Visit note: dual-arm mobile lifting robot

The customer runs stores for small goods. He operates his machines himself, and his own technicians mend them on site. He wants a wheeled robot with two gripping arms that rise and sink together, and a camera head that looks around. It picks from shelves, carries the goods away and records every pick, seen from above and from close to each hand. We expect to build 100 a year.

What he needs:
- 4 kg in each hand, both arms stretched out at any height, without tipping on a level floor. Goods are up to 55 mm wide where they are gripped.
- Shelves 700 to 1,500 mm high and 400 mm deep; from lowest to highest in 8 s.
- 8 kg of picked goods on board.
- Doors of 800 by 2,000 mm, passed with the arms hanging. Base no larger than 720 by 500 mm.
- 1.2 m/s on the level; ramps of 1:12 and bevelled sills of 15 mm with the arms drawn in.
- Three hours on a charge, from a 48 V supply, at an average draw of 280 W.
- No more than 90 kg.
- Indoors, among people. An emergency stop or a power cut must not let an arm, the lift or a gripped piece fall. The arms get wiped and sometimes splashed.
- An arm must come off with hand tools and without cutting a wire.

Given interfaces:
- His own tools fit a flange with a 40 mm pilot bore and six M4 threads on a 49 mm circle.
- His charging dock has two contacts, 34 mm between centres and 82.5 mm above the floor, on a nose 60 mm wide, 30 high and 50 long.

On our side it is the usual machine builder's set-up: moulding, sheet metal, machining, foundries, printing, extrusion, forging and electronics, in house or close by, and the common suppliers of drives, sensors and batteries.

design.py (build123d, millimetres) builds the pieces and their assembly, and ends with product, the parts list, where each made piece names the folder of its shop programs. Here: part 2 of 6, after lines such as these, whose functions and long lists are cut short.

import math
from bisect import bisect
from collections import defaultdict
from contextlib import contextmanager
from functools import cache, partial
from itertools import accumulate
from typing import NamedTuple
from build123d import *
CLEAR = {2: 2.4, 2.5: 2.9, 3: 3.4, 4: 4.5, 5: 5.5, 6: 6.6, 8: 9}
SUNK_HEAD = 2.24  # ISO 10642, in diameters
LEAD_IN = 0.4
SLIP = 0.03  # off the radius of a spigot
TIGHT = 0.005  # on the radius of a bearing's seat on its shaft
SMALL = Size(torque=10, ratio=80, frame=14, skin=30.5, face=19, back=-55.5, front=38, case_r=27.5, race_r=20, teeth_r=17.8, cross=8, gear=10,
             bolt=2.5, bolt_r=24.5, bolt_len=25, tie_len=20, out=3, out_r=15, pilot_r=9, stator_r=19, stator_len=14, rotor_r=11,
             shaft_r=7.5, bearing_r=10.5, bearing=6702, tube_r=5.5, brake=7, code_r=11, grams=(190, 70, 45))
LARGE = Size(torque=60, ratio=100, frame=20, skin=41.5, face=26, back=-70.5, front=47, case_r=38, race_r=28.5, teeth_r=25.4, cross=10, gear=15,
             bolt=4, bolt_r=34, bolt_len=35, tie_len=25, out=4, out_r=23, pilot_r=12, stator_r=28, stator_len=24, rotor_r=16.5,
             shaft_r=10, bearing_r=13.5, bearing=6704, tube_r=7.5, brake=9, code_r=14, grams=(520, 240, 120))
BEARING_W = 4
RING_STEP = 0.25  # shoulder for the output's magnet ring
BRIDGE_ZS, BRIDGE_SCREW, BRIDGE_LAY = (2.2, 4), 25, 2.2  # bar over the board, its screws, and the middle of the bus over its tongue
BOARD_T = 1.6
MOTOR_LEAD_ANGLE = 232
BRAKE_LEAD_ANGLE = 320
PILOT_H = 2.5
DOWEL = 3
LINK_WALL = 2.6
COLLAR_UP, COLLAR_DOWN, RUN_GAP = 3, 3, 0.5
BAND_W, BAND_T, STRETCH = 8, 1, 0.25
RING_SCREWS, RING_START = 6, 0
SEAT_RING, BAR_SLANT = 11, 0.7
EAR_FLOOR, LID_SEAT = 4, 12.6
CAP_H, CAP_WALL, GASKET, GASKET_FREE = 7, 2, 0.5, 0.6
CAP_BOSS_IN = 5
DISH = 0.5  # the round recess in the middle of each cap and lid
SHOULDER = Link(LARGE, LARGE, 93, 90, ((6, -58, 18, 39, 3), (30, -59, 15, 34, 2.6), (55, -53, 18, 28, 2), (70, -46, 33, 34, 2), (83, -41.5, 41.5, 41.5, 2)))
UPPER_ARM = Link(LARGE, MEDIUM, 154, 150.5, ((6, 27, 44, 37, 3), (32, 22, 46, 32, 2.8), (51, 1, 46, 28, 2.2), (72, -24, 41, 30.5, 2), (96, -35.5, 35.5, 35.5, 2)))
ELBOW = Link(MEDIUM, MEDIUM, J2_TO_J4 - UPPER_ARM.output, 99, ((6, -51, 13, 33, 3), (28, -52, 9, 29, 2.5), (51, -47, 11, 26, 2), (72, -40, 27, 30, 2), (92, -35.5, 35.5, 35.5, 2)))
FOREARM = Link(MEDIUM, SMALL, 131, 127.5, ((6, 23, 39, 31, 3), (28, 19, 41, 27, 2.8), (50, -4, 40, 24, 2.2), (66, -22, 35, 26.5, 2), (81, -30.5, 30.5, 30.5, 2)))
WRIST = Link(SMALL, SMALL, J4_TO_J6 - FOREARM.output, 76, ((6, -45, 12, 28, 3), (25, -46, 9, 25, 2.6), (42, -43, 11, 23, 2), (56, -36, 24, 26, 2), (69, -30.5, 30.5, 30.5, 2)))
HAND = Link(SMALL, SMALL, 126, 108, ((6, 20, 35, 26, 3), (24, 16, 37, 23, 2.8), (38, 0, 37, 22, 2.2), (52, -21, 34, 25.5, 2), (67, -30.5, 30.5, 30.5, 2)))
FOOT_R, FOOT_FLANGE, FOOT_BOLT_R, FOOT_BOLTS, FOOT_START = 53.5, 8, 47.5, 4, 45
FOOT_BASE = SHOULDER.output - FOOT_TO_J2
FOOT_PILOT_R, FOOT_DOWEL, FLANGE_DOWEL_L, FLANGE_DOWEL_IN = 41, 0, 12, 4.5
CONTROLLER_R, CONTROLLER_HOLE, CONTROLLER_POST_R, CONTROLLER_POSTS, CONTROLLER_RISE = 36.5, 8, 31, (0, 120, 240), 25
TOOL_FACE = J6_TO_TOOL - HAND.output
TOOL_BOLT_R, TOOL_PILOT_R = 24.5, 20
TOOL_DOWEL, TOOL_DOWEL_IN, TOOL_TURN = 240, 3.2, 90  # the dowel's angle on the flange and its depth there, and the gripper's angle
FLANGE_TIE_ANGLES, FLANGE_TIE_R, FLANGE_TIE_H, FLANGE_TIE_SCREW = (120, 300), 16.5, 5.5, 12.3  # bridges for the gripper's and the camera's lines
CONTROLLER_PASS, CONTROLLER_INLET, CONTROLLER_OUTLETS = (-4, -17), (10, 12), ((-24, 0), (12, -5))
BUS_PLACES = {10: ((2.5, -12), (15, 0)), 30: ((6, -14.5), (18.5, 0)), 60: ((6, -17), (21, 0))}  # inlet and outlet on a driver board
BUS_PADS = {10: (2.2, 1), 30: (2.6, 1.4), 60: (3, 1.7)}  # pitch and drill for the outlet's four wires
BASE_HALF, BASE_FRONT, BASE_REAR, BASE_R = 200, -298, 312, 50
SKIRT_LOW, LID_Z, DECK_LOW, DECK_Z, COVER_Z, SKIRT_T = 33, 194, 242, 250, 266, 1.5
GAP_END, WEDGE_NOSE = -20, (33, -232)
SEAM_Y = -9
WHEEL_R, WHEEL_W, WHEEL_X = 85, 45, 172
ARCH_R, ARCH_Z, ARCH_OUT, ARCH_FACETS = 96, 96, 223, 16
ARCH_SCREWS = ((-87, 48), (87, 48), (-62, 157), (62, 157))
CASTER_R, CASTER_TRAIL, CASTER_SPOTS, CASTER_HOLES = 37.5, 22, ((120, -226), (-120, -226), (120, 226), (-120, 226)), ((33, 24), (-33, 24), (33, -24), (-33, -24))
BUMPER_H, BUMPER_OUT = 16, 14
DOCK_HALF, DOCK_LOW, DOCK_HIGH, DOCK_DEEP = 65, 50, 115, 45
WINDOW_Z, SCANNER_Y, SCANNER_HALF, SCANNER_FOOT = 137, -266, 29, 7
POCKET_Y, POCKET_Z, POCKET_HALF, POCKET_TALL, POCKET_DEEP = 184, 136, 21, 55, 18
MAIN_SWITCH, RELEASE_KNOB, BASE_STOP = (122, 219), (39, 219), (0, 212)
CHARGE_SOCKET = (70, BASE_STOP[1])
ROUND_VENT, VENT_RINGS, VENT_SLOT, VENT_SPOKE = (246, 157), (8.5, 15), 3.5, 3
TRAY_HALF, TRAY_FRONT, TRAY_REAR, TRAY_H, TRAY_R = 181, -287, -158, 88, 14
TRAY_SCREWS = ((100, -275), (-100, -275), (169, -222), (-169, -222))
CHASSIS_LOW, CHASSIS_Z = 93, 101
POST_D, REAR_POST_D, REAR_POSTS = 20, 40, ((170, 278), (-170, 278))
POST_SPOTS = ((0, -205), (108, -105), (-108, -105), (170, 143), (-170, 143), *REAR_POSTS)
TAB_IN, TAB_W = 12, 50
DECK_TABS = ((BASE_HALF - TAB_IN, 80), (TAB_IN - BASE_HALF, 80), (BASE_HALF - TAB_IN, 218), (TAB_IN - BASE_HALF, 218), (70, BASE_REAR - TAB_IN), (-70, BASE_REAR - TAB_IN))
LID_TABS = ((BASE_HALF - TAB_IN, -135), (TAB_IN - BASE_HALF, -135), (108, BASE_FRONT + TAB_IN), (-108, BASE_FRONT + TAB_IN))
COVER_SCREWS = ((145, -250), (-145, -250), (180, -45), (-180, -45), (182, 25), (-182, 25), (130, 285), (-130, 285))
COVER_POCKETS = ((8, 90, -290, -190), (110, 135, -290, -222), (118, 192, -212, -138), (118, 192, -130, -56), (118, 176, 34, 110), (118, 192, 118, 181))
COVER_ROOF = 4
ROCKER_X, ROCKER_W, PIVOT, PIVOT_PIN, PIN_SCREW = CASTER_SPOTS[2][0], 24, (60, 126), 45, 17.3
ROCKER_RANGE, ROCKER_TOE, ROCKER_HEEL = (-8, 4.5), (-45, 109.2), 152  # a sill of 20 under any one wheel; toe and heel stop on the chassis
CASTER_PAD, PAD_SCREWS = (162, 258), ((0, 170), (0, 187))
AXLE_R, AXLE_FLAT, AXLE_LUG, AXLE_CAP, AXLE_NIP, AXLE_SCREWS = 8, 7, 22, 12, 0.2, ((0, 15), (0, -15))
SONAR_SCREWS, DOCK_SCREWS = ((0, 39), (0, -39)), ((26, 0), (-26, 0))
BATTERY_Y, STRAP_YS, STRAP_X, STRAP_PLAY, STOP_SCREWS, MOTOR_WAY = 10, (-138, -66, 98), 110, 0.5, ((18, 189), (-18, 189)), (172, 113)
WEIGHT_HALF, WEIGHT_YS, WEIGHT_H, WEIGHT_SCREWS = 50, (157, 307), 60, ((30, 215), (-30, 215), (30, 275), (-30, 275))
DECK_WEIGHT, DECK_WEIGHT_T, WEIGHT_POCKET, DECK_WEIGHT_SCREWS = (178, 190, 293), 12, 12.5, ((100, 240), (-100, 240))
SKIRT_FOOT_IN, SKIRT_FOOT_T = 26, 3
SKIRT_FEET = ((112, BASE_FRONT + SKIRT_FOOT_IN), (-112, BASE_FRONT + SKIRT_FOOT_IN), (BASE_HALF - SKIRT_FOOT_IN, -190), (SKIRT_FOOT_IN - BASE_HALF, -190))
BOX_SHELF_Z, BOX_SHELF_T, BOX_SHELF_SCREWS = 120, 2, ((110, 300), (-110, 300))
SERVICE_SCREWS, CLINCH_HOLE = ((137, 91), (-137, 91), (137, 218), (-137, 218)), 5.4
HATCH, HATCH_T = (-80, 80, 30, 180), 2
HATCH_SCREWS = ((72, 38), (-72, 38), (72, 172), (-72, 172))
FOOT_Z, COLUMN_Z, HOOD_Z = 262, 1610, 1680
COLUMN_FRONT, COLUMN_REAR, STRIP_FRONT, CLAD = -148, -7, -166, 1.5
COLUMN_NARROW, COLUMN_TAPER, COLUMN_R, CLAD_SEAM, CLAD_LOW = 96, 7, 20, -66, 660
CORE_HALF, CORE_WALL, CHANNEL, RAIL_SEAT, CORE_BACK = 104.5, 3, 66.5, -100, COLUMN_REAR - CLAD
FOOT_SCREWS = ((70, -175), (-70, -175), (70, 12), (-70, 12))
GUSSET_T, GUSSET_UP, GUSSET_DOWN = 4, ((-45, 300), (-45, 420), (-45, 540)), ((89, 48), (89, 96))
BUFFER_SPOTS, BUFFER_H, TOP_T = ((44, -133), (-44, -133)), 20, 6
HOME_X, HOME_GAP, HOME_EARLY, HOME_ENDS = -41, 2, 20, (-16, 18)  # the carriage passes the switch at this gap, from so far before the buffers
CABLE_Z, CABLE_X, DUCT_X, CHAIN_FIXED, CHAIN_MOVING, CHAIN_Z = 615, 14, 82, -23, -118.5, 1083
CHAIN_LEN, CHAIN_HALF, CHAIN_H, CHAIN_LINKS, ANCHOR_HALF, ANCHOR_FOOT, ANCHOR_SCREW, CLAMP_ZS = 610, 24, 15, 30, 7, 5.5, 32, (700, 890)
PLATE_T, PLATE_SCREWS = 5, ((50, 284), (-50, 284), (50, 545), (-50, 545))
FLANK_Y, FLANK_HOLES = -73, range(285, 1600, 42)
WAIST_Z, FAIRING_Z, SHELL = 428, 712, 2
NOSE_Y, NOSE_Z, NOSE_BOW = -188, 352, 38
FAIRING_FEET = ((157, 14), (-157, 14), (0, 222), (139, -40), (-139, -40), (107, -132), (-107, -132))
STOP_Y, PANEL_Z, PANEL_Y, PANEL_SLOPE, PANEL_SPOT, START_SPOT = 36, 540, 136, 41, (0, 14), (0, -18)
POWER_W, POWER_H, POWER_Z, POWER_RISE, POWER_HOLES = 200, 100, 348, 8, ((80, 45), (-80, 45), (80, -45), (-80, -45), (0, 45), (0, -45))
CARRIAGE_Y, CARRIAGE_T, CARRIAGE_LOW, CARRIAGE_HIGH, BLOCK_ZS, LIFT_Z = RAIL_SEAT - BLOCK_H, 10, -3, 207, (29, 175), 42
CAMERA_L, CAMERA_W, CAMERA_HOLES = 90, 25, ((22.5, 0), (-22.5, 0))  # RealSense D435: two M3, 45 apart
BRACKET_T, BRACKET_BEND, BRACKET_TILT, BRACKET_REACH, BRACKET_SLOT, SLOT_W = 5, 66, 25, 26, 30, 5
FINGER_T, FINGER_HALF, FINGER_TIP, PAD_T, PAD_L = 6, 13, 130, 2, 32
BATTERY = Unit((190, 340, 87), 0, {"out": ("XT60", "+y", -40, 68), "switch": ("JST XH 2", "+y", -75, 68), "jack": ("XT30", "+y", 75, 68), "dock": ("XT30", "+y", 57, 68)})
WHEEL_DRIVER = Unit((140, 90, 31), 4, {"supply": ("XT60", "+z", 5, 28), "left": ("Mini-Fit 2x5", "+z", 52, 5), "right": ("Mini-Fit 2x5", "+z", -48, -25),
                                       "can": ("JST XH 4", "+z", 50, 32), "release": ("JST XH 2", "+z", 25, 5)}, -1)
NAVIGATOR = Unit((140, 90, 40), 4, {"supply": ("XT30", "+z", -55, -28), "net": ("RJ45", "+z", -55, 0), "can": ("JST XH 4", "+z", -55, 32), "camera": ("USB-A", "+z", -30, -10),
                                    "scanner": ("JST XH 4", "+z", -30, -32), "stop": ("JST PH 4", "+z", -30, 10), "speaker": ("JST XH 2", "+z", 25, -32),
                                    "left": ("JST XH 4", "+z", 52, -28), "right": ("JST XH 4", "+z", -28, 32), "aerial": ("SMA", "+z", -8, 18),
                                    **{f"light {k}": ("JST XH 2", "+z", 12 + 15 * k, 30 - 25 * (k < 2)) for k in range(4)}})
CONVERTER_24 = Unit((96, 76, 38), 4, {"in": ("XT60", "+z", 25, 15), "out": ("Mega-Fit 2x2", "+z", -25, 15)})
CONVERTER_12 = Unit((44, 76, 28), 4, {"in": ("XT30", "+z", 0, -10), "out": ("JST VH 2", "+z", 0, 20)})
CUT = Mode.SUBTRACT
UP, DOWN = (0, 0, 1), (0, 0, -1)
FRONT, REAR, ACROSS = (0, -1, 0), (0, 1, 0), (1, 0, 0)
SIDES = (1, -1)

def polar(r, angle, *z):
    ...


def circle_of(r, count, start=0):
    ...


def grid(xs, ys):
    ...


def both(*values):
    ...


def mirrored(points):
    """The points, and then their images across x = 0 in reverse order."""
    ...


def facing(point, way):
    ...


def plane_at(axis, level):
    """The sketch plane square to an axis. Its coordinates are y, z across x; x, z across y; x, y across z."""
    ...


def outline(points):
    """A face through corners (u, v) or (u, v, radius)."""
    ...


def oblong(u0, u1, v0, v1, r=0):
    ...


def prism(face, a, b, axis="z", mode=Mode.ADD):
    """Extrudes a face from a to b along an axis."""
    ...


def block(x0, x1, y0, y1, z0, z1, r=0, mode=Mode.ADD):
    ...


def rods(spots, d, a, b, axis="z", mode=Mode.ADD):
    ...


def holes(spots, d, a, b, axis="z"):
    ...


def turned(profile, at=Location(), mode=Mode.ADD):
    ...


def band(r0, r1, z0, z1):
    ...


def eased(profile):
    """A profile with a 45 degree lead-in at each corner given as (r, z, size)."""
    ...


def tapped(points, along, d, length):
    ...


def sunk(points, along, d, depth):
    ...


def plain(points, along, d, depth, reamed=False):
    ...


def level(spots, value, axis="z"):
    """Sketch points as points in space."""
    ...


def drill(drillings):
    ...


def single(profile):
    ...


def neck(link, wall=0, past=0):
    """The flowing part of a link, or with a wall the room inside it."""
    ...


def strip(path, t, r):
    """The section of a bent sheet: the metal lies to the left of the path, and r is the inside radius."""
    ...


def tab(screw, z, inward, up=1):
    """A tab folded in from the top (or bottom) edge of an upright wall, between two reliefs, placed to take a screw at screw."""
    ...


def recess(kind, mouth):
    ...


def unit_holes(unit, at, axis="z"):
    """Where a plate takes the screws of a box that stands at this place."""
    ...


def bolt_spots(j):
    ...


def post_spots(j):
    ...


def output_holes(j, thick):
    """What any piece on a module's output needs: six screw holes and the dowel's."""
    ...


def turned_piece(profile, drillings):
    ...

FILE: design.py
def make_brake(j):
    with BuildPart() as brake:
        turned(band(j.hub_r + 0.5, j.board_r, j.z_brake, j.z_back))
        turned(band(0, j.lead_r - 3.25, j.z_back - 3.55, j.z_back), mode=CUT)
        holes(post_spots(j), CLEAR[2.5], j.z_brake, j.z_back)
        for angle, top in ((MOTOR_LEAD_ANGLE, j.z_back), (BRAKE_LEAD_ANGLE, j.z_back - 1)):  # channels for the leads
            prism(Rot(0, 0, angle) * oblong(j.lead_r - 2.6, j.skin, -4, 4), j.z_brake, top, mode=CUT)
    return brake.part


def make_brake_disc(j):
    bore, rim, back, face, end = j.shaft_r - 2 * TIGHT, j.lead_r - 3.3, j.z_back - 3.5, j.z_back - 0.4, j.z_float - BEARING_W
    return single([(bore, back), (rim, back), (rim, face), (j.hub_r, face), (j.hub_r, end), (bore, end)])


def make_motor_encoder_ring(j):
    """A reflective code disc: it has no field to disturb the output's magnet ring beside it. Its hub stops on the brake disc."""
    bore, rim, z = j.shaft_r + 0.02, j.code_r + 1.5, j.z_brake
    return single([(bore, j.z_back - 3.5), (j.hub_r, j.z_back - 3.5), (j.hub_r, z - 0.6), (rim, z - 0.6), (rim, z - 1.8), (bore, z - 1.8)])


def make_output_encoder_ring(j):
    return single(band(j.tube_r - RING_STEP, j.shaft_r + 1.8, j.z_brake - 3.4, j.z_brake - 2.2))


def wire_tube_profile(j):
    """Turns with the output: it brings the output's angle back to the board, and keeps the wires off the motor shaft."""
    r, seat = j.tube_r - SLIP, j.tube_r - RING_STEP - SLIP / 2
    return eased([(j.tube_r - 1, PILOT_H + 1.2, 0.8), (j.tube_r + 1.5, PILOT_H + 1.2), (j.tube_r + 1.5, PILOT_H), (r, PILOT_H), (r, j.z_brake - 2.2),
                  (seat, j.z_brake - 2.2), (seat, j.z_board + 1, 0.2), (j.tube_r - 1, j.z_board + 1, 0.3)])


def make_wire_tube(j):
    return single(wire_tube_profile(j))


def peg_holes(kind, sockets):
    """Holes in a board for the locating pegs of its sockets."""
    d, offsets = {"flat Micro-Fit": (3, [(-1.735, 0)]), "Micro-Fit": (1.02, grid(both(4.5), [-2.02])),
                  "Mega-Fit 2x1": (3, grid(both(6.17), [-2.325])), "Mega-Fit 2x2": (3, grid(both(8.02), [-2.325]))}[kind]
    holes([(x + dx, y + dy) for x, y in sockets for dx, dy in offsets], d, 0, BOARD_T)


def make_driver_board(j):
    (inlet, outlet), (pitch, d) = BUS_PLACES[j.torque], BUS_PADS[j.torque]
    with BuildPart() as board:
        turned(band(j.tube_r - 0.5, j.board_r, 0, BOARD_T))
        holes([(x, -y) for x, y in post_spots(j)], 2.7, 0, BOARD_T)
        peg_holes("flat Micro-Fit", [inlet])
        holes(grid(outlet[:1], both(0.5 * pitch, 1.5 * pitch)), d, 0, BOARD_T)
    return board.part


def make_wire_bridge(j):
    """Stands on two of the board's screws; the board's face is z = 0. The bus is tied to its tongue, so that the joint's twist never reaches the solder."""
    feet, (low, high) = [(x, -y) for x, y in post_spots(j)[::2]], BRIDGE_ZS
    (x0, y0), (x1, y1) = feet
    root, tip, top = x0 - y0 * (x1 - x0) / (y1 - y0), j.bow - 2.5, j.bow - BRIDGE_LAY
    with BuildPart() as bridge:
        prism(outline([(x0 - 1.8, y0), (x0 + 1.8, y0), (x1 + 1.8, y1), (x1 - 1.8, y1)]), low, high)
        block(tip, root, -1.5, 1.5, low, high)
        block(tip, j.bow + 1.5, -1.5, 1.5, low, top)
        block(tip, tip + 1.2, -2.5, 2.5, low, top)  # keeps the tie on
        rods(feet, 5.6, 0, BRIDGE_SCREW - j.post_len)
        holes(feet, CLEAR[2.5], 0, BRIDGE_SCREW)
    return bridge.part


# ---------------------------------------------------------------- arm links
def bend_frame(j):
    """The module of a bend joint, in the coordinates of the link that holds it; its -x looks down the neck."""
    return Plane((0, j.face, 0), x_dir=(-1, 0, 0), z_dir=(0, 1, 0)).location


def ear_frame(j):
    """The same module at zero, in the coordinates of the link that it turns."""
    return Plane((0, j.face, 0), x_dir=(1, 0, 0), z_dir=(0, 1, 0)).location


def roll_frame(link):
    """The module of a roll joint, in the coordinates of the link that holds it."""
    return Plane((link.output, 0, 0), x_dir=(0, -1, 0), z_dir=(1, 0, 0)).location


def ring_frame(link):
    """The same module at zero, in the coordinates of the link that it turns."""
    return Plane((link.output, 0, 0), x_dir=(0, -1, 0), z_dir=(-1, 0, 0)).location


def spot(frame, point):
    return tuple(round(v, 4) for v in (frame * Pos(*point)).position)


def way(frame, direction):
    return tuple(round(v, 6) for v in (frame * Pos(*direction)).position - frame.position)


def moved(frame, drillings):
    return [h._replace(at=spot(frame, h.at), along=way(frame, h.along)) for h in drillings]


def seat_holes(j):
    return tapped(level(bolt_spots(j), j.z_seat), DOWN, j.bolt, SEAT_RING + 1.5)


def ring_screws(j):
    """Where the screws under a roll joint's band sit, and the way that their heads look."""
    angles = [RING_START + 360 * k / RING_SCREWS for k in range(RING_SCREWS)]
    return [(polar(j.skin - BAND_T - 0.25, a, COLLAR_UP + BAND_W / 2), polar(1, a, 0)) for a in angles]


def cap_spots(j):
    return circle_of(j.skin - CAP_BOSS_IN, 2, 90)


def lid_spots(j):
    return circle_of(j.pocket_r - 4, 2, 120)


def barrel_end(j):
    return j.back + CAP_H + GASKET - j.face


def barrel_holes(link):
    j = link.bend
    ring = [h for p, out in ring_screws(j) for h in sunk([p], tuple(-Vector(out)), 3, 4)]
    return moved(bend_frame(j), seat_holes(j)), moved(bend_frame(j), tapped(level(cap_spots(j), barrel_end(j)), UP, 2.5, 7)), moved(ring_frame(link), ring)


def ear_holes(link):
    j = link.bend
    floor = output_holes(j, EAR_FLOOR) + tapped(level(lid_spots(j), 0), UP, 2.5, EAR_FLOOR + 1)
    return moved(ear_frame(j), floor), moved(roll_frame(link), seat_holes(link.roll))


def cable_way(link):
    """Where the cables pass through a link's neck, and their direction there."""
    x, y0, y1 = link.rows[2][:3]
    if y0 + y1 < 0:
        return Vector(x, (y0 + y1) / 2 - 7), Vector(polar(1, 230))
    return Vector(link.output + link.roll.z_board - 24, 17), Vector(polar(1, -60))


def tie_bar(link):
    """A bar left slantwise across the neck, for a cable tie."""
    at, along = cable_way(link)
    turned(band(0, 2, -50, 50), facing(at + along.cross(Vector(UP)) * 3.4, along * BAR_SLANT + UP), CUT)


def barrel_skin(link, stock=0):
    j = link.bend
    with BuildPart() as skin:
        turned(band(0, j.skin, barrel_end(j) - stock, stock - 1), bend_frame(j) * Rot(0, 0, 20))
        add(neck(link, 0, stock))
    return skin.part


def barrel_room(link, stock=0, past=1):
    """The hollow of a link with a barrel; with stock on its seats, this is the core."""
    j, under = link.bend, link.bend.z_seat - SEAT_RING
    with BuildPart() as room:
        add(neck(link, LINK_WALL))
        tie_bar(link)
        turned(band(0, j.skin - 0.5, under, 10), bend_frame(j), CUT)
        turned([(j.skin, -5), (j.spigot_r - 2, -5), (j.spigot_r - 2, COLLAR_UP + BAND_W + 1), (j.spigot_r - 6, 20), (j.skin, 20)], ring_frame(link) * Rot(0, 0, 20), CUT)
        turned(band(0, j.spigot_r - stock, COLLAR_UP - past, COLLAR_UP + BAND_W), ring_frame(link) * Rot(0, 0, 20))
        turned([(0, past), (j.case_r - stock, past), (j.case_r - stock, j.z_seat + stock), (j.can_r + 0.5 - stock, j.z_seat + stock), (j.can_r + 0.5 - stock, under),
                (j.skin - LINK_WALL, under), (j.skin - LINK_WALL, barrel_end(j) - past), (0, barrel_end(j) - past)], bend_frame(j) * Rot(0, 0, 20))
        for s in SIDES:  # ribs that take the cap's screws
            prism(oblong(-3.5, 3.5, s * (j.can_r + 1), s * (j.skin + 5), 3.5), j.back - past, j.face + under, "y", CUT)
    return room.part


def ear_skin(link, stock=0):
    j = link.bend
    with BuildPart() as skin:
        add(neck(link, 0, stock))
        turned([(0, -stock), (j.skin - 1.5, -stock), (j.skin - 1.5, j.front - j.face, 5), (0, j.front - j.face)], ear_frame(j) * Rot(0, 0, 160))
    return skin.part


def ear_room(link, stock=0, past=1):
    j, k, top = link.bend, link.roll, link.bend.front - link.bend.face
    under, mouth = k.z_seat - SEAT_RING, link.end - link.output + past
    with BuildPart() as room:
        add(neck(link, LINK_WALL))
        turned(band(0, j.skin + 1.5 + LINK_WALL, -60, EAR_FLOOR + 1), ear_frame(j) * Rot(0, 0, 160), CUT)
        tie_bar(link)
        block(0, j.pocket_r * 0.8, 0, 60, -50, 50, mode=CUT)
        turned(band(0, j.pocket_r - stock, EAR_FLOOR + stock, top + past), ear_frame(j) * Rot(0, 0, 160))
        turned(band(0, k.skin, under, 10), roll_frame(link), CUT)
        turned([(0, mouth), (k.case_r - stock, mouth), (k.case_r - stock, k.z_seat + stock), (k.can_r + 0.5 - stock, k.z_seat + stock),
                (k.can_r + 0.5 - stock, under - 1), (0, under - 1)], roll_frame(link) * Rot(0, 0, 20))
    return room.part


def mouth_chamfer(r, z, frame, into=-1):
    turned([(0, z - into), (r + LEAD_IN + 1, z - into), (r - 1, z + into * (LEAD_IN + 1)), (0, z + into * (LEAD_IN + 1))], frame, CUT)


@cache
def barrel_link(link):
    """A link that a roll joint turns and that holds the next bend joint."""
    j = link.bend
    with BuildPart() as piece:
        add(barrel_skin(link))
        add(barrel_room(link), mode=CUT)
        turned(band(j.skin - BAND_T, j.skin + 3, 0, COLLAR_UP + BAND_W), ring_frame(link) * Rot(0, 0, 20), CUT)
        mouth_chamfer(j.case_r, -1, bend_frame(j) * Rot(0, 0, 20))
        mouth_chamfer(j.spigot_r, COLLAR_UP, ring_frame(link) * Rot(0, 0, 20), 1)
        for group in barrel_holes(link):
            drill(group)
    return piece.part


@cache
def ear_link(link):
    """A link that a bend joint turns and that holds the next roll joint."""
    j, k, mouth = link.bend, link.roll, link.end - link.output
    with BuildPart() as piece:
        add(ear_skin(link))
        add(ear_room(link), mode=CUT)
        turned(band(0, j.skin + 1.5, -60, 0), ear_frame(j) * Rot(0, 0, 160), CUT)  # clears the barrel
        turned(band(0, j.pilot_r, -1, EAR_FLOOR + 1), ear_frame(j), CUT)
        turned(band(k.skin - BAND_T, k.skin + 3, mouth - BAND_W, mouth + 1), roll_frame(link) * Rot(0, 0, 20), CUT)
        mouth_chamfer(j.pilot_r, 0, ear_frame(j), 1)
        mouth_chamfer(k.case_r, mouth, roll_frame(link) * Rot(0, 0, 20))
        for group in ear_holes(link):
            drill(group)
    return piece.part


def make_shoulder_link():
    return barrel_link(SHOULDER)


def make_upper_arm_link():
    return ear_link(UPPER_ARM)


def make_elbow_link():
    return barrel_link(ELBOW)


def make_forearm_link():
    return ear_link(FOREARM)


def make_wrist_link():
    return barrel_link(WRIST)


def make_hand_link():
    return ear_link(HAND)


def roll_flange_profile(j):
    """The bright collar between the two bands of a roll joint, and the spigot for the next link."""
    top, well = COLLAR_UP + BAND_W - 0.3, j.out_r + j.out + 0.5
    return eased([(j.pilot_r, EAR_FLOOR), (well, EAR_FLOOR), (well, top), (j.spigot_r - SLIP, top, LEAD_IN), (j.spigot_r - SLIP, COLLAR_UP), (j.skin, COLLAR_UP),
                  (j.skin, -COLLAR_DOWN, 0.3), (j.case_r + RUN_GAP, -COLLAR_DOWN), (j.case_r + RUN_GAP, 0), (j.pilot_r, 0, LEAD_IN)])


def roll_flange_holes(j):
    wall = j.spigot_r - j.out_r - j.out - 0.5
    return output_holes(j, EAR_FLOOR) + [h for p, out in ring_screws(j) for h in tapped([(out[0] * j.spigot_r, out[1] * j.spigot_r, p[2])], tuple(-Vector(out)), 3, wall + 1.2)]


def make_roll_flange(j):
    return turned_piece(roll_flange_profile(j), roll_flange_holes(j))


def tool_flange_profile():
    j, skirt = SMALL, HAND.end - HAND.output + RUN_GAP
    return eased([(j.pilot_r, EAR_FLOOR), (TOOL_PILOT_R, EAR_FLOOR), (TOOL_PILOT_R, TOOL_FACE, LEAD_IN), (j.skin, TOOL_FACE, 1), (j.skin, skirt + 4 + BAND_W),
                  (j.skin - BAND_T, skirt + 4 + BAND_W), (j.skin - BAND_T, skirt + 4), (j.skin, skirt + 4), (j.skin, skirt, 0.3), (j.case_r + RUN_GAP, skirt),
                  (j.case_r + RUN_GAP, 0), (j.pilot_r, 0, LEAD_IN)])


def tool_spots():
    return circle_of(TOOL_BOLT_R, 6, 30)


def dowel_seat(point):
    """A flange dowel is pressed in here."""
    return plain([point], DOWN, DOWEL - 0.02, FLANGE_DOWEL_IN + 1, reamed=True)


def dowel_hole(point, thick):
    return plain([point], UP, DOWEL + 0.02, thick + 1.5, reamed=True)


def tool_flange_holes():
    floor = [h._replace(at=(*h.at[:2], EAR_FLOOR), along=DOWN) for h in output_holes(SMALL, EAR_FLOOR)]
    floor += tapped([polar(FLANGE_TIE_SCREW, a, EAR_FLOOR) for a in FLANGE_TIE_ANGLES], DOWN, 2.5, EAR_FLOOR + 1)
    dowel = plain([polar(TOOL_BOLT_R, TOOL_DOWEL, TOOL_FACE)], DOWN, DOWEL + 0.02, TOOL_DOWEL_IN + 1, reamed=True)  # the gripper brings the dowel
    return floor + tapped(level(tool_spots(), TOOL_FACE), DOWN, 4, 10.5) + dowel


def make_tool_flange():
    return turned_piece(tool_flange_profile(), tool_flange_holes())


def make_flange_bridge():
    """A line that has crossed J7 is tied to its arch. Its foot lies against the tool flange's wall, so one screw holds it."""
    with BuildPart() as bridge:
        block(FLANGE_TIE_SCREW - 3.2, TOOL_PILOT_R - 0.4, -3.5, 3.5, 0, 2)
        block(FLANGE_TIE_R - 1.2, FLANGE_TIE_R + 1.2, -3.5, 3.5, 0, FLANGE_TIE_H)
        block(0, TOOL_PILOT_R, -2, 2, 2, FLANGE_TIE_H - 1.3, mode=CUT)
        holes([(FLANGE_TIE_SCREW, 0)], CLEAR[2.5], 0, 2)
        turned([(0, 2), (SUNK_HEAD * 1.25, 2), (0, 2 - SUNK_HEAD * 1.25)], Pos(FLANGE_TIE_SCREW, 0), CUT)
    return bridge.part


def socket_profile(base):
    """A flanged tube that takes a large module: the arm's foot, and the lift's housing."""
    j, mouth = LARGE, -COLLAR_DOWN - RUN_GAP
    return eased([(j.case_r, mouth, LEAD_IN), (j.skin - BAND_T, mouth), (j.skin - BAND_T, mouth - BAND_W), (j.skin, mouth - BAND_W), (j.skin, base + FOOT_FLANGE),
                  (FOOT_R, base + FOOT_FLANGE, LEAD_IN), (FOOT_R, base, LEAD_IN), (FOOT_PILOT_R - SLIP, base), (FOOT_PILOT_R - SLIP, base - PILOT_H, LEAD_IN),
                  (j.case_r + 0.5, base - PILOT_H, LEAD_IN), (j.case_r + 0.5, j.z_seat - SEAT_RING), (j.can_r + 0.5, j.z_seat - SEAT_RING), (j.can_r + 0.5, j.z_seat, LEAD_IN), (j.case_r, j.z_seat)])


def foot_spots():
    return circle_of(FOOT_BOLT_R, FOOT_BOLTS, FOOT_START)


def socket_holes(base):
    return seat_holes(LARGE) + plain(level(foot_spots(), base), UP, CLEAR[6], FOOT_FLANGE + 0.5)


def make_arm_foot():
    return turned_piece(socket_profile(FOOT_BASE), socket_holes(FOOT_BASE) + dowel_hole(polar(FOOT_BOLT_R, FOOT_DOWEL, FOOT_BASE), FOOT_FLANGE))


def make_joint_band(j):
    return single(band(j.skin - BAND_T - STRETCH, j.skin, 0, BAND_W - 0.2))


def make_joint_cap(j):
    """Closes the back of a barrel. Its rim is z = 0."""
    with BuildPart() as cap:
        turned([(0, 0), (j.skin, 0), (j.skin, CAP_H, 6), (0, CAP_H)])
        turned([(0, 0), (j.skin - CAP_WALL, 0), (j.skin - CAP_WALL, CAP_H - CAP_WALL, 4), (0, CAP_H - CAP_WALL)], mode=CUT)
        for s in SIDES:
            block(-3.8, 3.8, s * (j.skin - CAP_BOSS_IN - 3.8), s * (j.skin - 1.6), 0, 3.5, 3)
            block(-3.8, 3.8, s * (j.skin - CAP_BOSS_IN - 3.8), s * (j.skin - 2.6), 0, CAP_H - 1.6, 3)
        holes(cap_spots(j), CLEAR[2.5], 0, CAP_H)
        holes(cap_spots(j), 5.2, 2.5, CAP_H)
        holes([(0, 0)], j.pocket_r, CAP_H - DISH, CAP_H)
    return cap.part


def make_cap_gasket(j):
    with BuildPart() as gasket:
        turned(band(j.skin - 3.2, j.skin, 0, GASKET_FREE))
        for s in SIDES:
            block(-3.5, 3.5, s * (j.skin - CAP_BOSS_IN - 3.5), s * (j.skin - 0.5), 0, GASKET_FREE, 2)
        holes(cap_spots(j), CLEAR[2.5], 0, GASKET_FREE)
    return gasket.part


def make_ear_lid(j):
    """Lies flush in the ear, on two legs; in the module's coordinates."""
    top = j.front - j.face
    with BuildPart() as lid:
        turned([(0, top - CAP_WALL), (j.pocket_r - 0.3, top - CAP_WALL), (j.pocket_r - 0.3, top, 0.8), (0, top)])
        rods(lid_spots(j), 7, EAR_FLOOR, top - 1)
        holes(lid_spots(j), CLEAR[2.5], 0, top)
        holes(lid_spots(j), 5, LID_SEAT, top)
        holes([(0, 0)], j.pocket_r, top - DISH, top)
    return lid.part


def controller_spots():
    return [polar(CONTROLLER_POST_R, a) for a in CONTROLLER_POSTS]


def make_arm_controller():
    with BuildPart() as board:
        rods([(0, 0)], 2 * CONTROLLER_R, 0, BOARD_T)
        holes([CONTROLLER_PASS], CONTROLLER_HOLE, 0, BOARD_T)  # for the wrist camera's cable
        holes([(-14.7, 1.3), (-3.3, 1.3)], 3.2, 0, BOARD_T)  # pegs of the Ethernet socket
        peg_holes("Mega-Fit 2x1", [CONTROLLER_INLET])
        peg_holes("Micro-Fit", CONTROLLER_OUTLETS)
        holes(controller_spots(), 3.2, 0, BOARD_T)
    return board.part


# ---------------------------------------------------------------- base
BATTERY_AT, DRIVER_AT, NAVIGATOR_AT = Pos(0, BATTERY_Y, CHASSIS_Z), *(Pos(x, 244, BOX_SHELF_Z + BOX_SHELF_T) for x in both(-72))
CONVERTER_24_AT, CONVERTER_12_AT = Pos(-26, 122, DECK_Z + HATCH_T), Pos(52, 122, DECK_Z + HATCH_T)
SCANNER_SCREWS = [(x, SCANNER_Y + y) for x, y in grid(both(24), both(24))]
AERIAL_SPOT = (-183, -84)


def base_plan(inset=0):
    return oblong(inset - BASE_HALF, BASE_HALF - inset, BASE_FRONT + inset, BASE_REAR - inset, BASE_R - inset)


def caster_screws(spots):
    return [(x + dx, y + dy) for x, y in spots for dx, dy in CASTER_HOLES]


def fork_screws():
    return grid(both(ROCKER_W / 2 + 5.3), both(12))


def make_chassis():
    with BuildPart() as plate:
        prism(base_plan(5), CHASSIS_LOW, CHASSIS_Z)
        block(-DOCK_HALF - 14, DOCK_HALF + 14, BASE_FRONT - 9, BASE_FRONT + 26, 0, CHASSIS_Z, 5, CUT)
        block(-DOCK_HALF + 5, DOCK_HALF - 5, BASE_FRONT, BASE_FRONT + DOCK_DEEP + 30, 0, CHASSIS_Z, 5, CUT)
        for s in SIDES:
            block(s * (WHEEL_X - WHEEL_W / 2 - 4), s * 220, -WHEEL_R - 9, WHEEL_R + 9, 0, CHASSIS_Z, 5, CUT)
            block(s * (ROCKER_X - ROCKER_W / 2 - 4), s * 220, -AXLE_LUG - 9, AXLE_LUG + 9, 0, CHASSIS_Z, 5, CUT)
            block(s * 72, s * ROCKER_X, -14, 24, 0, CHASSIS_Z, 8, CUT)  # the motor's cable rises with the wheel
            block(s * (ROCKER_X - 45), s * (ROCKER_X + 45), ROCKER_HEEL, CASTER_PAD[1] + 6, 0, CHASSIS_Z, 8, CUT)
            block(s * (BASE_HALF - POCKET_DEEP - 22), s * 220, POCKET_Y - 26, POCKET_Y + 26, 0, CHASSIS_Z, 5, CUT)
        holes(mirrored([MOTOR_WAY]), 22, 0, CHASSIS_Z)
        forks = [(s * ROCKER_X + x, PIVOT[0] + y) for s in SIDES for x, y in fork_screws()]
        ends = [(x, BATTERY_Y + s * y) for s in SIDES for x, y in STOP_SCREWS]
        for spots, d in ((caster_screws(CASTER_SPOTS[:2]) + grid(both(STRAP_X), STRAP_YS), 6), (SKIRT_FEET, 6), (ends, 5), (BOX_SHELF_SCREWS, 4)):
            drill(tapped(level(spots, CHASSIS_Z), DOWN, d, 10.5))
        for spots, d in ((POST_SPOTS, 8), (forks, 5)):
            drill(plain(level(spots, CHASSIS_Z), DOWN, CLEAR[d], 9))
        drill(sunk(level(WEIGHT_SCREWS, CHASSIS_Z), DOWN, 8, 9))
    return plate.part


def make_counterweight():
    """Hangs between the rear casters, against the payload of the outstretched arms."""
    with BuildPart() as weight:
        block(-WEIGHT_HALF, WEIGHT_HALF, *WEIGHT_YS, CHASSIS_LOW - WEIGHT_H, CHASSIS_LOW)
        drill(tapped(level(WEIGHT_SCREWS, CHASSIS_LOW), DOWN, 8, 15))
    return weight.part


def make_skirt_bracket():
    """About its screw, with the skirt toward -y: it leads knocks on the base's nose into the chassis."""
    wall = SKIRT_T - SKIRT_FOOT_IN
    with BuildPart() as bracket:
        prism(strip([(wall, 32), (wall, 0), (10, 0)], SKIRT_FOOT_T, SKIRT_FOOT_T), -25, 25, "x")
        holes([(0, 0)], 7.5, 0, SKIRT_FOOT_T)
    return bracket.part


def make_deck_post(d=POST_D):
    with BuildPart() as post:
        rods([(0, 0)], d, 0, DECK_LOW - CHASSIS_Z)
        drill(tapped([(0, 0, 0)], UP, 8, 17) + tapped([(0, 0, DECK_LOW - CHASSIS_Z)], DOWN, 8, 17))
    return post.part


def make_rear_post():
    return make_deck_post(REAR_POST_D)


def deck_weight_plan(grow=0):
    """It leaves the cover its bosses for three screws."""
    (half, front, rear), (x, y), boss, r = DECK_WEIGHT, COVER_SCREWS[-2], 8 - grow, 5 + grow
    return outline(mirrored([(boss, FAIRING_FEET[2][1] + boss, 5), (boss, front - grow, r), (half + grow, front - grow, r), (half + grow, y - boss, r), (x - boss, y - boss, 5), (x - boss, rear + grow, r)]))


def make_deck_weight():
    """The upper part of the counterweight; it lies under the rear deck cover."""
    with BuildPart() as weight:
        prism(deck_weight_plan(), DECK_Z, DECK_Z + DECK_WEIGHT_T)
        drill(sunk(level(DECK_WEIGHT_SCREWS, DECK_Z + DECK_WEIGHT_T), DOWN, 6, DECK_WEIGHT_T + 1))
    return weight.part

def make_deck():
    with BuildPart() as deck:
        prism(base_plan(), DECK_LOW, DECK_Z)
        block(HATCH[0] + 9, HATCH[1] - 9, HATCH[2] + 16, HATCH[3] - 16, DECK_LOW, DECK_Z, 8, CUT)
        gussets = [(s * x, y) for s in SIDES for x, y in GUSSET_DOWN]
        drill(sunk(level(POST_SPOTS, DECK_Z), DOWN, 8, 9) + tapped(level([*FOOT_SCREWS, *gussets, *DECK_WEIGHT_SCREWS], DECK_Z), DOWN, 6, 10.5))
        drill(tapped(level(COVER_SCREWS + HATCH_SCREWS, DECK_Z), DOWN, 4, 10) + plain(level(DECK_TABS, DECK_Z), DOWN, 4, 9))
    return deck.part


def make_hatch():
    with BuildPart() as hatch:
        block(*HATCH, DECK_Z, DECK_Z + HATCH_T, 6)
        block(-55, 55, 48, 78, DECK_Z, DECK_Z + HATCH_T, 15, CUT)
        holes([*HATCH_SCREWS, *unit_holes(CONVERTER_24, CONVERTER_24_AT), *unit_holes(CONVERTER_12, CONVERTER_12_AT)], CLEAR[4], DECK_Z, DECK_Z + HATCH_T)
    return hatch.part


def make_hatch_grommet():
    with BuildPart() as grommet:
        block(-57, 57, 46, 80, DECK_Z + HATCH_T, DECK_Z + 3.5, 17)
        block(-55, 55, 48, 78, DECK_Z, DECK_Z + HATCH_T, 15)
        block(-56.5, 56.5, 46.5, 79.5, DECK_Z - 1.5, DECK_Z, 16.5)
        block(-53.5, 53.5, 49.5, 76.5, DECK_Z - 2, DECK_Z + 4, 13.5, CUT)
    return grommet.part


def arch(r):
    return outline([(-r, SKIRT_LOW - 10), (r, SKIRT_LOW - 10), (r, ARCH_Z + r, r - 0.5), (-r, ARCH_Z + r, r - 0.5)])


def faceted_arch(r):
    return outline([(r, SKIRT_LOW - 10), *((y, ARCH_Z + z) for y, z in circle_of(r, 2 * ARCH_FACETS)[:ARCH_FACETS + 1]), (-r, SKIRT_LOW - 10)])


def round_vent():
    """A hole and two rings of four slots."""
    with BuildSketch(mode=Mode.PRIVATE) as vent:
        for k, r in enumerate(reversed(VENT_RINGS)):
            Circle(r + VENT_SLOT / 2)
            Circle(r - VENT_SLOT / 2, mode=CUT)
            for turn in (0, 90):
                Rectangle(2 * (r + VENT_SLOT), VENT_SPOKE, rotation=turn + 45 * k, mode=CUT)
        Circle(VENT_SLOT)
    return vent.sketch


def toward_middle(x, y):
    return (-math.copysign(1, x), 0) if abs(x) > BASE_HALF - BASE_R else (0, -math.copysign(1, y))


def light_frames():
    """The four corner lights; each is drawn round the corner's centre, from +x to +y."""
    x, front, rear = BASE_HALF - BASE_R, BASE_FRONT + BASE_R, BASE_REAR - BASE_R
    return [Pos(-x, front, LID_Z - 8) * Rot(0, 0, 180), Pos(x, front, LID_Z - 8) * Rot(180, 0, 0), Pos(-x, rear, DECK_LOW - 7) * Rot(0, 180, 0), Pos(x, rear, DECK_LOW - 7)]


def make_skirt():
    lid = LID_Z - SKIRT_T
    with BuildPart() as skirt:
        prism(base_plan(), SKIRT_LOW, DECK_LOW)
        prism(base_plan(SKIRT_T), SKIRT_LOW, DECK_LOW, mode=CUT)
        block(-250, 250, BASE_FRONT - 1, GAP_END, lid, DECK_LOW, mode=CUT)
        block(-0.1, 0.1, BASE_REAR - 5, BASE_REAR + 1, 0, DECK_LOW, mode=CUT)  # welded seam
        for spots, z in ((DECK_TABS, DECK_LOW), (LID_TABS, lid)):
            for p in spots:
                tab(p, z, toward_middle(*p))
            holes(spots, 2.7, z - 2, z)
        prism(arch(ARCH_R - 16), -250, 250, "x", CUT)
        prism(oblong(POCKET_Y - POCKET_HALF, POCKET_Y + POCKET_HALF, POCKET_Z - POCKET_TALL, POCKET_Z + POCKET_TALL), -250, 250, "x", CUT)
        for window in (oblong(-DOCK_HALF, DOCK_HALF, DOCK_LOW, DOCK_HIGH), oblong(-45, 45, WINDOW_Z - 11, WINDOW_Z + 11, 11)):
            prism(window, BASE_FRONT - 1, BASE_FRONT + 3, "y", CUT)
        holes(ARCH_SCREWS, 3.2, -250, 250, "x")
        holes([(0, SKIRT_LOW + 6)], 6, BASE_FRONT - 1, BASE_FRONT + 3, "y")
        prism(outline(mirrored([(145, CHASSIS_Z - 1, 4), (145, 206, 4), (126, 206, 4), (126, 228, 4)])), BASE_REAR - 3, BASE_REAR + 1, "y", CUT)  # service opening
        holes(SERVICE_SCREWS, CLINCH_HOLE, BASE_REAR - 3, BASE_REAR + 1, "y")
        for place, d in ((MAIN_SWITCH, 16.4), (RELEASE_KNOB, 22.4)):
            holes([place], d, BASE_HALF - 3, BASE_HALF + 1, "x")
        prism(Pos(*ROUND_VENT) * round_vent(), -BASE_HALF - 1, 3 - BASE_HALF, "x", CUT)
        holes([spot(at, (BASE_R, -6, 0))[1:] for at in light_frames()[1:3]], 6, -250, 250, "x")
    return skirt.part


def make_service_panel():
    """Behind it the shelf with the two boxes comes out, and then the battery."""
    with BuildPart() as panel:
        prism(oblong(BASE_R - BASE_HALF, BASE_HALF - BASE_R, 83, DECK_LOW - 12, 5), BASE_REAR, BASE_REAR + SKIRT_T, "y")
        holes(SERVICE_SCREWS, 5, BASE_REAR, BASE_REAR + SKIRT_T, "y")
        holes([BASE_STOP], 22.4, BASE_REAR, BASE_REAR + SKIRT_T, "y")
        holes([CHARGE_SOCKET], 12.4, BASE_REAR, BASE_REAR + SKIRT_T, "y")
    return panel.part


def make_box_shelf():
    with BuildPart() as shelf:
        prism(strip([(200, BOX_SHELF_Z), (289, BOX_SHELF_Z), (289, CHASSIS_Z), (307, CHASSIS_Z)], BOX_SHELF_T, BOX_SHELF_T), -142, 142, "x")
        holes([*BOX_SHELF_SCREWS, *unit_holes(WHEEL_DRIVER, DRIVER_AT), *unit_holes(NAVIGATOR, NAVIGATOR_AT)], CLEAR[4], CHASSIS_Z, BOX_SHELF_Z + BOX_SHELF_T)
    return shelf.part


def wedge_point(s, share, inset=0):
    """A point of the scanner wall, from its nose (0) to its end (1), and the way inward there."""
    nose, end = Vector(s * WEDGE_NOSE[0], WEDGE_NOSE[1]), Vector(s * (BASE_HALF - 1), GAP_END - 2)
    run = (end - nose).normalized()
    inward = Vector(-s * run.Y, s * run.X)
    return tuple(nose + (end - nose) * share + inward * inset)[:2], tuple(inward)[:2]


def wedge_tabs():
    return [wedge_point(s, share, TAB_IN) for s in SIDES for share in (0.3, 0.74)]


def speaker_frame():
    point, inward = wedge_point(1, 0.75, SKIRT_T)
    return facing((*point, (LID_Z + DECK_LOW) / 2 + 2), (*inward, 0))


def make_scanner_wall():
    with BuildPart() as wall:
        prism(strip([wedge_point(s, share)[0] for s, share in ((-1, 1), (-1, 0), (1, 0), (1, 1))], SKIRT_T, SKIRT_T), LID_Z, DECK_LOW - 0.5)
        for point, inward in wedge_tabs():
            tab(point, LID_Z, inward, -1)
            holes([point], 4, LID_Z, LID_Z + 2)
        block(-9, 9, WEDGE_NOSE[1] - 1, WEDGE_NOSE[1] + 3, LID_Z, LID_Z + 9, mode=CUT)  # for the scanner's plug
        with BuildSketch(Plane(speaker_frame())):
            with Locations((0, 0), *circle_of(6, 6), *circle_of(12, 12)):
                Circle(1.8)
        extrude(amount=-3, mode=CUT)
    return wall.part


def make_base_lid():
    with BuildPart() as lid:
        prism(base_plan(), LID_Z - SKIRT_T, LID_Z)
        block(-250, 250, GAP_END - 0.5, BASE_REAR, 0, LID_Z, mode=CUT)
        block(-42, 42, -190, 0, 0, LID_Z, 10, CUT)
        for spots, d in ((POST_SPOTS[:3], 22), (LID_TABS, 4), ([p for p, _ in wedge_tabs()], 2.7), (SCANNER_SCREWS, CLINCH_HOLE), ([AERIAL_SPOT], 8)):
            holes(spots, d, 0, LID_Z)
    return lid.part


def make_wheel_cover():
    """Its axis is x, from the skirt at x = 0."""
    deep = ARCH_OUT - BASE_HALF
    with BuildPart() as cover:
        loft([plane_at("x", 0) * faceted_arch(ARCH_R), plane_at("x", deep) * faceted_arch(ARCH_R - 12)], ruled=True)
        loft([plane_at("x", 0) * faceted_arch(ARCH_R - 2.3), plane_at("x", deep - SHELL) * faceted_arch(ARCH_R - 13.3)], ruled=True, mode=CUT)
        block(-1, 30, -100, 100, 0, SKIRT_LOW, mode=CUT)
        for y, z in ARCH_SCREWS:
            outward = math.degrees(math.atan2(max(z - ARCH_Z, 0), y))
            prism(Pos(y, z) * Rot(0, 0, outward) * oblong(-4.5, 2.6, -4.5, 4.5), 0, 12, "x")
            prism(Pos(y, z) * Rot(0, 0, outward) * oblong(0, 4.9, -4.5, 4.5), 0, 7.5, "x")
        holes(ARCH_SCREWS, 2.3, 0, 9, "x")
    return cover.part


def funnel(mouth, floor, deep, flange):
    """A recess behind a window of the skirt, which is z = 0. mouth, floor and flange are half sizes."""
    ring = lambda half, grow, z: Plane.XY.offset(z) * oblong(-half[0] - grow, half[0] + grow, -half[1] - grow, half[1] + grow)
    extrude(ring(flange, 0, 0), SHELL)
    loft([ring(mouth, 2.4, 0), ring(floor, 2.4, deep + SHELL)], ruled=True)
    loft([ring(mouth, 0, 0), ring(floor, 0, deep)], ruled=True, mode=CUT)


DOCK_AT = Plane((0, BASE_FRONT + SKIRT_T, (DOCK_LOW + DOCK_HIGH) / 2), x_dir=(-1, 0, 0), z_dir=REAR).location
DOCK_EYE = WINDOW_Z - (DOCK_LOW + DOCK_HIGH) / 2


def make_dock_recess():
    half = (DOCK_HIGH - DOCK_LOW) / 2
    with BuildPart() as dock:
        block(-28, 28, 21, DOCK_EYE + 8, CAMERA_W + 1, CAMERA_W + 1 + BRACKET_T)  # carries the depth camera
        funnel((DOCK_HALF, half), (36, 18), DOCK_DEEP, (DOCK_HALF + 11, half + 7))
        block(-16, 16, -8, 8, DOCK_DEEP - 1, DOCK_DEEP + 3, mode=CUT)
        holes([(x, DOCK_EYE) for x, _ in CAMERA_HOLES], CLEAR[3], CAMERA_W, CAMERA_W + 2 + BRACKET_T)
        holes(DOCK_SCREWS, CLEAR[3], DOCK_DEEP - 1, DOCK_DEEP + 3)
    return dock.part


def make_dock_contacts():
    with BuildPart() as contacts:
        block(-33, 33, -15, 15, DOCK_DEEP - 9, DOCK_DEEP, 3)
        for s in SIDES:
            block(s * 5, s * 29, -10, 10, DOCK_DEEP - 11, DOCK_DEEP - 9, 2)
        holes(DOCK_SCREWS, 3, DOCK_DEEP - 7, DOCK_DEEP)
    return contacts.part


def make_base_window():
    with BuildPart() as window:
        prism(oblong(-44.9, 44.9, WINDOW_Z - 10.9, WINDOW_Z + 10.9, 11), BASE_FRONT - 0.5, BASE_FRONT + SKIRT_T, "y")
    return window.part


def make_side_pocket():
    with BuildPart() as pocket:
        funnel((POCKET_HALF, POCKET_TALL), (9, 47), POCKET_DEEP, (POCKET_HALF + 9, POCKET_TALL + 9))
        holes(grid([0], both(22)), 14.6, POCKET_DEEP - 1, POCKET_DEEP + 3)
        holes(SONAR_SCREWS, CLEAR[3], POCKET_DEEP - 1, POCKET_DEEP + 3)
    return pocket.part


SONAR_PORT = Plane((0, 44, POCKET_DEEP + 10), x_dir=(1, 0, 0), z_dir=REAR)


def make_ultrasonic_sensor():
    back = POCKET_DEEP + SHELL
    with BuildPart() as sensor:
        block(-10, 10, -44, 44, back, back + 16, 2)
        rods(grid([0], both(22)), 14, back - 5, back)
        holes(SONAR_SCREWS, 3, back, back + 4.5)
        recess("JST PH 4", SONAR_PORT)
    return sensor.part


def make_contact_edge():
    with BuildPart() as edge:
        prism(base_plan(-BUMPER_OUT), SKIRT_LOW, SKIRT_LOW + BUMPER_H)
        fillet(edge.edges().filter_by(Axis.Z, reverse=True), 6)
        prism(base_plan(), 0, 100, mode=CUT)
        block(-250, 250, BASE_FRONT + BASE_R + 4, 400, 0, 100, mode=CUT)
    return edge.part


def make_corner_light():
    with BuildPart() as light:
        prism(strip([(BASE_R + 1.5, -13), (BASE_R + 1.5, BASE_R + 1.5), (-13, BASE_R + 1.5)], 1.5, BASE_R), -4.5, 4.5)
    return light.part


SCANNER_PORT = Plane((0, SCANNER_Y + SCANNER_HALF, LID_Z + SCANNER_FOOT / 2), x_dir=(1, 0, 0), z_dir=REAR)


def make_laser_scanner():
    """A hexagon key reaches its screws through the gap under the deck; it then slides out forward on the slack of its lead."""
    with BuildPart() as scanner:
        block(-SCANNER_HALF, SCANNER_HALF, SCANNER_Y - SCANNER_HALF, SCANNER_Y + SCANNER_HALF, LID_Z, LID_Z + SCANNER_FOOT, 4)
        turned([(0, 0), (27, 0), (24, 46, 3), (0, 46)], Pos(0, SCANNER_Y, LID_Z))
        holes(SCANNER_SCREWS, CLEAR[4], LID_Z, LID_Z + SCANNER_FOOT)
        recess("JST PH 4", SCANNER_PORT)
    return scanner.part


def make_aerial():
    with BuildPart() as aerial:
        block(-15, 15, -20, 20, 0, 20, 3)
    return aerial.part


def make_speaker():
    return single([(0, 1.5), (15, 1.5), (15, 0), (18, 0), (18, 4), (10, 9), (10, 14), (0, 14)])


def make_caster_plate():
    with BuildPart() as plate:
        block(-41, 41, -32, 32, CHASSIS_LOW - 3, CHASSIS_LOW, 6)
        rods([(0, 0)], 46, CHASSIS_LOW - 9, CHASSIS_LOW - 3)
        rods([(0, 0)], 14, CHASSIS_LOW - 22, CHASSIS_LOW - 9)
        holes(CASTER_HOLES, CLEAR[6], 0, CHASSIS_LOW)
    return plate.part


def make_caster_fork():
    top = CHASSIS_LOW - 9.05
    with BuildPart() as fork:
        rods([(0, 0)], 46, top - 6, top)
        prism(outline([(-20, top - 3), (-18, 55, 10), (CASTER_TRAIL - 8, CASTER_R - 16, 8), (CASTER_TRAIL + 18, CASTER_R - 10, 8), (20, top - 3)]), -9, 9, "x")
        holes([(0, 0)], 14.1, CHASSIS_LOW - 22.05, top)
        holes([(CASTER_TRAIL, CASTER_R)], 10.1, -10, 10, "x")
    return fork.part


def make_caster_wheels():
    half = [(0, 25), (11, 25), (13, 22), (27, 22), (29, 27), (CASTER_R, 27, 5), (CASTER_R, 9.6, 5), (12, 9.6), (12, 9.05), (5, 9.05)]
    return single([*half, *((p[0], -p[1], *p[2:]) for p in reversed(half))])


def make_drive_wheel():
    w = WHEEL_W / 2
    return single([(0, w - 2), (25, w - 2), (30, w - 4), (62, w - 4), (66, w), (WHEEL_R, w, 8), (WHEEL_R, -w, 8), (66, -w), (62, 2 - w), (11.05, 2 - w), (11.05, -14.05),
                   (55.5, -14.05), (55.5, 14.05), (0, 14.05)])


def make_wheel_stator():
    """The hub motor's axle and winding; z points outward from the wheel's middle."""
    shoulder = ROCKER_X + ROCKER_W / 2 - WHEEL_X
    with BuildPart() as stator:
        turned([(0, 14), (55, 14), (55, -14), (11, -14), (11, shoulder), (AXLE_R - SLIP / 3, shoulder), (AXLE_R - SLIP / 3, shoulder - ROCKER_W), (0, shoulder - ROCKER_W)])
        block(AXLE_FLAT, 12, -9, 9, shoulder - ROCKER_W, shoulder, mode=CUT)
    return stator.part


def make_rocker():
    """Shares one side's load between the drive wheel and the rear caster, so that the wheel keeps its grip on an uneven floor."""
    (y, z), half, seat = PIVOT, ROCKER_W / 2, WHEEL_R - AXLE_FLAT + AXLE_NIP
    with BuildPart() as arm:
        prism(outline([(195, CHASSIS_Z), (195, z, 6), (170, z + half, 10), (-25, z + half, 10), (ROCKER_TOE[0], z - 4, 6), ROCKER_TOE, (-AXLE_LUG, ROCKER_TOE[1], 7), (-AXLE_LUG, seat),
                       (AXLE_LUG, seat), (AXLE_LUG, z - half, 7), (CASTER_PAD[0], z - half, 7), (CASTER_PAD[0], CHASSIS_Z)]), -half, half, "x")
        prism(oblong(-AXLE_R - SLIP, AXLE_R + SLIP, 50, WHEEL_R + AXLE_R, AXLE_R + 1), -half, half, "x", CUT)
        drill(plain([(half, y, z)], (-1, 0, 0), 12, ROCKER_W + 1.5, True) + tapped(level(AXLE_SCREWS, seat) + level(PAD_SCREWS, CHASSIS_Z), UP, 6, 15))
    return arm.part


def make_axle_cap():
    """Bears on the axle's flat; with it off, the wheel drops out."""
    top = WHEEL_R - AXLE_FLAT
    with BuildPart() as cap:
        block(-10, 10, -AXLE_LUG, AXLE_LUG, top - AXLE_CAP, top)
        drill(plain(level(AXLE_SCREWS, top), DOWN, CLEAR[6], AXLE_CAP + 1))
    return cap.part


def make_caster_pad():
    with BuildPart() as pad:
        prism(outline(mirrored([(16, CASTER_PAD[0], 3), (16, 192, 6), (41, 192, 6), (41, CASTER_PAD[1], 6)])), CHASSIS_LOW, CHASSIS_Z)
        drill(sunk(level(PAD_SCREWS, CHASSIS_LOW), UP, 6, 9) + tapped(level(caster_screws([(0, CASTER_SPOTS[2][1])]), CHASSIS_LOW), UP, 6, 10.5))
    return pad.part


def make_pivot_fork():
    inner, outer, top = ROCKER_W / 2 + 0.3, ROCKER_W / 2 + 10.3, PIVOT[1] + ROCKER_W / 2 - CHASSIS_Z
    with BuildPart() as fork:
        block(-outer, outer, -18, 18, 0, top, 2)
        block(-inner, inner, -20, 20, 8, top, mode=CUT)
        drill(plain([(outer, 0, PIVOT[1] - CHASSIS_Z)], (-1, 0, 0), 10.02, 2 * outer + 1.5, True) + tapped(level(fork_screws(), 0), UP, 5, 11) + tapped([(PIN_SCREW, 0, top)], DOWN, 4, 9))
    return fork.part


def make_battery_stop():
    """About the battery's middle. Its wide holes let it be pushed home."""
    face = BATTERY.size[1] / 2 + PAD_T
    with BuildPart() as angle:
        prism(strip([(face, 36), (face, 0), (face + 24, 0)], 3, 4), -28, 28, "x")
        holes(STOP_SCREWS, 6.5, 0, 3)
    return angle.part


def make_battery_pad():
    with BuildPart() as pad:
        prism(oblong(-25, 25, 10, 34, 3), BATTERY.size[1] / 2, BATTERY.size[1] / 2 + PAD_T, "y")
    return pad.part


def make_battery_strap():
    half, high = BATTERY.size[0] / 2 + 2, BATTERY.size[2] + STRAP_PLAY
    with BuildPart() as strap:
        prism(strip(mirrored([(-STRAP_X - 9, 0), (-half, 0), (-half, high)]), SKIRT_T, SKIRT_T), -12, 12, "y")
        holes(grid(both(STRAP_X), [0]), 7, 0, 3)
    return strap.part


def foot_plan(grow=0):
    return [(90 + grow, NOSE_Y + 6 - grow, 7), (92 + grow, COLUMN_FRONT), (CORE_HALF + grow, CLAD_SEAM - grow)]


def deck_cover(y0, y1):
    mine = lambda spots: [p for p in spots if y0 < p[1] < y1]
    with BuildPart() as cover:
        prism(base_plan(), DECK_Z, COVER_Z)
        block(-250, 250, y0, y1, DECK_Z, COVER_Z, mode=Mode.INTERSECT)
        prism(outline(mirrored([foot_plan(1)[0], (93, COLUMN_FRONT - 4), (COLUMN_NARROW + 1.5, COLUMN_FRONT - 1, 5), (111, CLAD_SEAM, 20), (111, 130, 20), (88, HATCH[3] + 4, 7)])), DECK_Z, COVER_Z, mode=CUT)
        for x0, x1, low, high in COVER_POCKETS:
            if y0 < low < y1:
                for s in SIDES:
                    block(s * x0, s * x1, low, high, DECK_Z, COVER_Z - COVER_ROOF, 5, CUT)
        if mine(DECK_WEIGHT_SCREWS):
            prism(deck_weight_plan(1), DECK_Z, DECK_Z + WEIGHT_POCKET, mode=CUT)
        drill(sunk(level(mine(COVER_SCREWS), COVER_Z), DOWN, 4, 16) + plain(level(mine(TRAY_SCREWS + FAIRING_FEET), COVER_Z), DOWN, 2.8, 12))
        drill(plain(level(mine(DECK_TABS), DECK_Z), UP, 9, 4) or plain(level(mine(POST_SPOTS[:1]), DECK_Z), UP, 9, 1))
    return cover.part


def make_front_deck_cover():
    return deck_cover(BASE_FRONT - 1, SEAM_Y - 0.3)


def make_rear_deck_cover():
    return deck_cover(SEAM_Y + 0.3, BASE_REAR + 1)


def make_tray_wall():
    with BuildPart() as wall:
        prism(strip(mirrored([(-COLUMN_NARROW - 2, TRAY_REAR), (-TRAY_HALF, TRAY_REAR), (-TRAY_HALF, TRAY_FRONT)]), SKIRT_T, TRAY_R), COVER_Z, COVER_Z + TRAY_H)
        for p in TRAY_SCREWS:
            tab(p, COVER_Z, toward_middle(*p), -1)
        holes(TRAY_SCREWS, 4, COVER_Z, COVER_Z + 2)
    return wall.part


def make_tray_floor():
    z, gap = COVER_Z + SKIRT_T, 2 * SKIRT_T + 0.3
    with BuildPart() as floor:
        block(gap - TRAY_HALF, TRAY_HALF - gap, TRAY_FRONT + gap, TRAY_REAR - gap, z, z + SKIRT_T, TRAY_R)
        block(-COLUMN_NARROW - 2, COLUMN_NARROW + 2, NOSE_Y - 1, 0, z, z + SKIRT_T, 3, CUT)
        holes(TRAY_SCREWS, 4, z, z + SKIRT_T)
    return floor.part


# ---------------------------------------------------------------- column
def on_plate(x, z, off=0):
    """A place on the equipment plate: z looks to the rear, y upward."""
    return Plane((x, CORE_BACK + PLATE_T + off, z), x_dir=(-1, 0, 0), z_dir=REAR).location


COMPUTER_AT, SWITCH_AT, BOX_HUB_AT, POWER_AT = on_plate(0, 470), on_plate(-74, 450), on_plate(74, 450), on_plate(0, POWER_Z, POWER_RISE)
PANEL_AT = Plane((0, PANEL_Y, PANEL_Z), x_dir=(-1, 0, 0), z_dir=(0, *polar(1, PANEL_SLOPE))).offset(3).location
CHAIN_SCREWS = grid(both(ANCHOR_SCREW), [CHAIN_Z, *CLAMP_ZS])
HOME_DROP = BUFFER_H + HOME_EARLY
HOME_AT = Pos(HOME_X, CARRIAGE_Y + HOME_GAP - HOME_ENDS[0], COLUMN_Z - HOME_DROP)


def flank_x(y, inset=0):
    return COLUMN_NARROW + (y - COLUMN_FRONT) * math.tan(math.radians(COLUMN_TAPER)) - inset / math.cos(math.radians(COLUMN_TAPER))


def flank_screws(s, zs, under=0):
    """Points down one flank, so far under the cladding's face, and the way out there."""
    out = Vector(polar(1, 90 - s * (90 + COLUMN_TAPER), 0))
    return [tuple(Vector(s * flank_x(FLANK_Y), FLANK_Y, z) - out * under) for z in zs], out
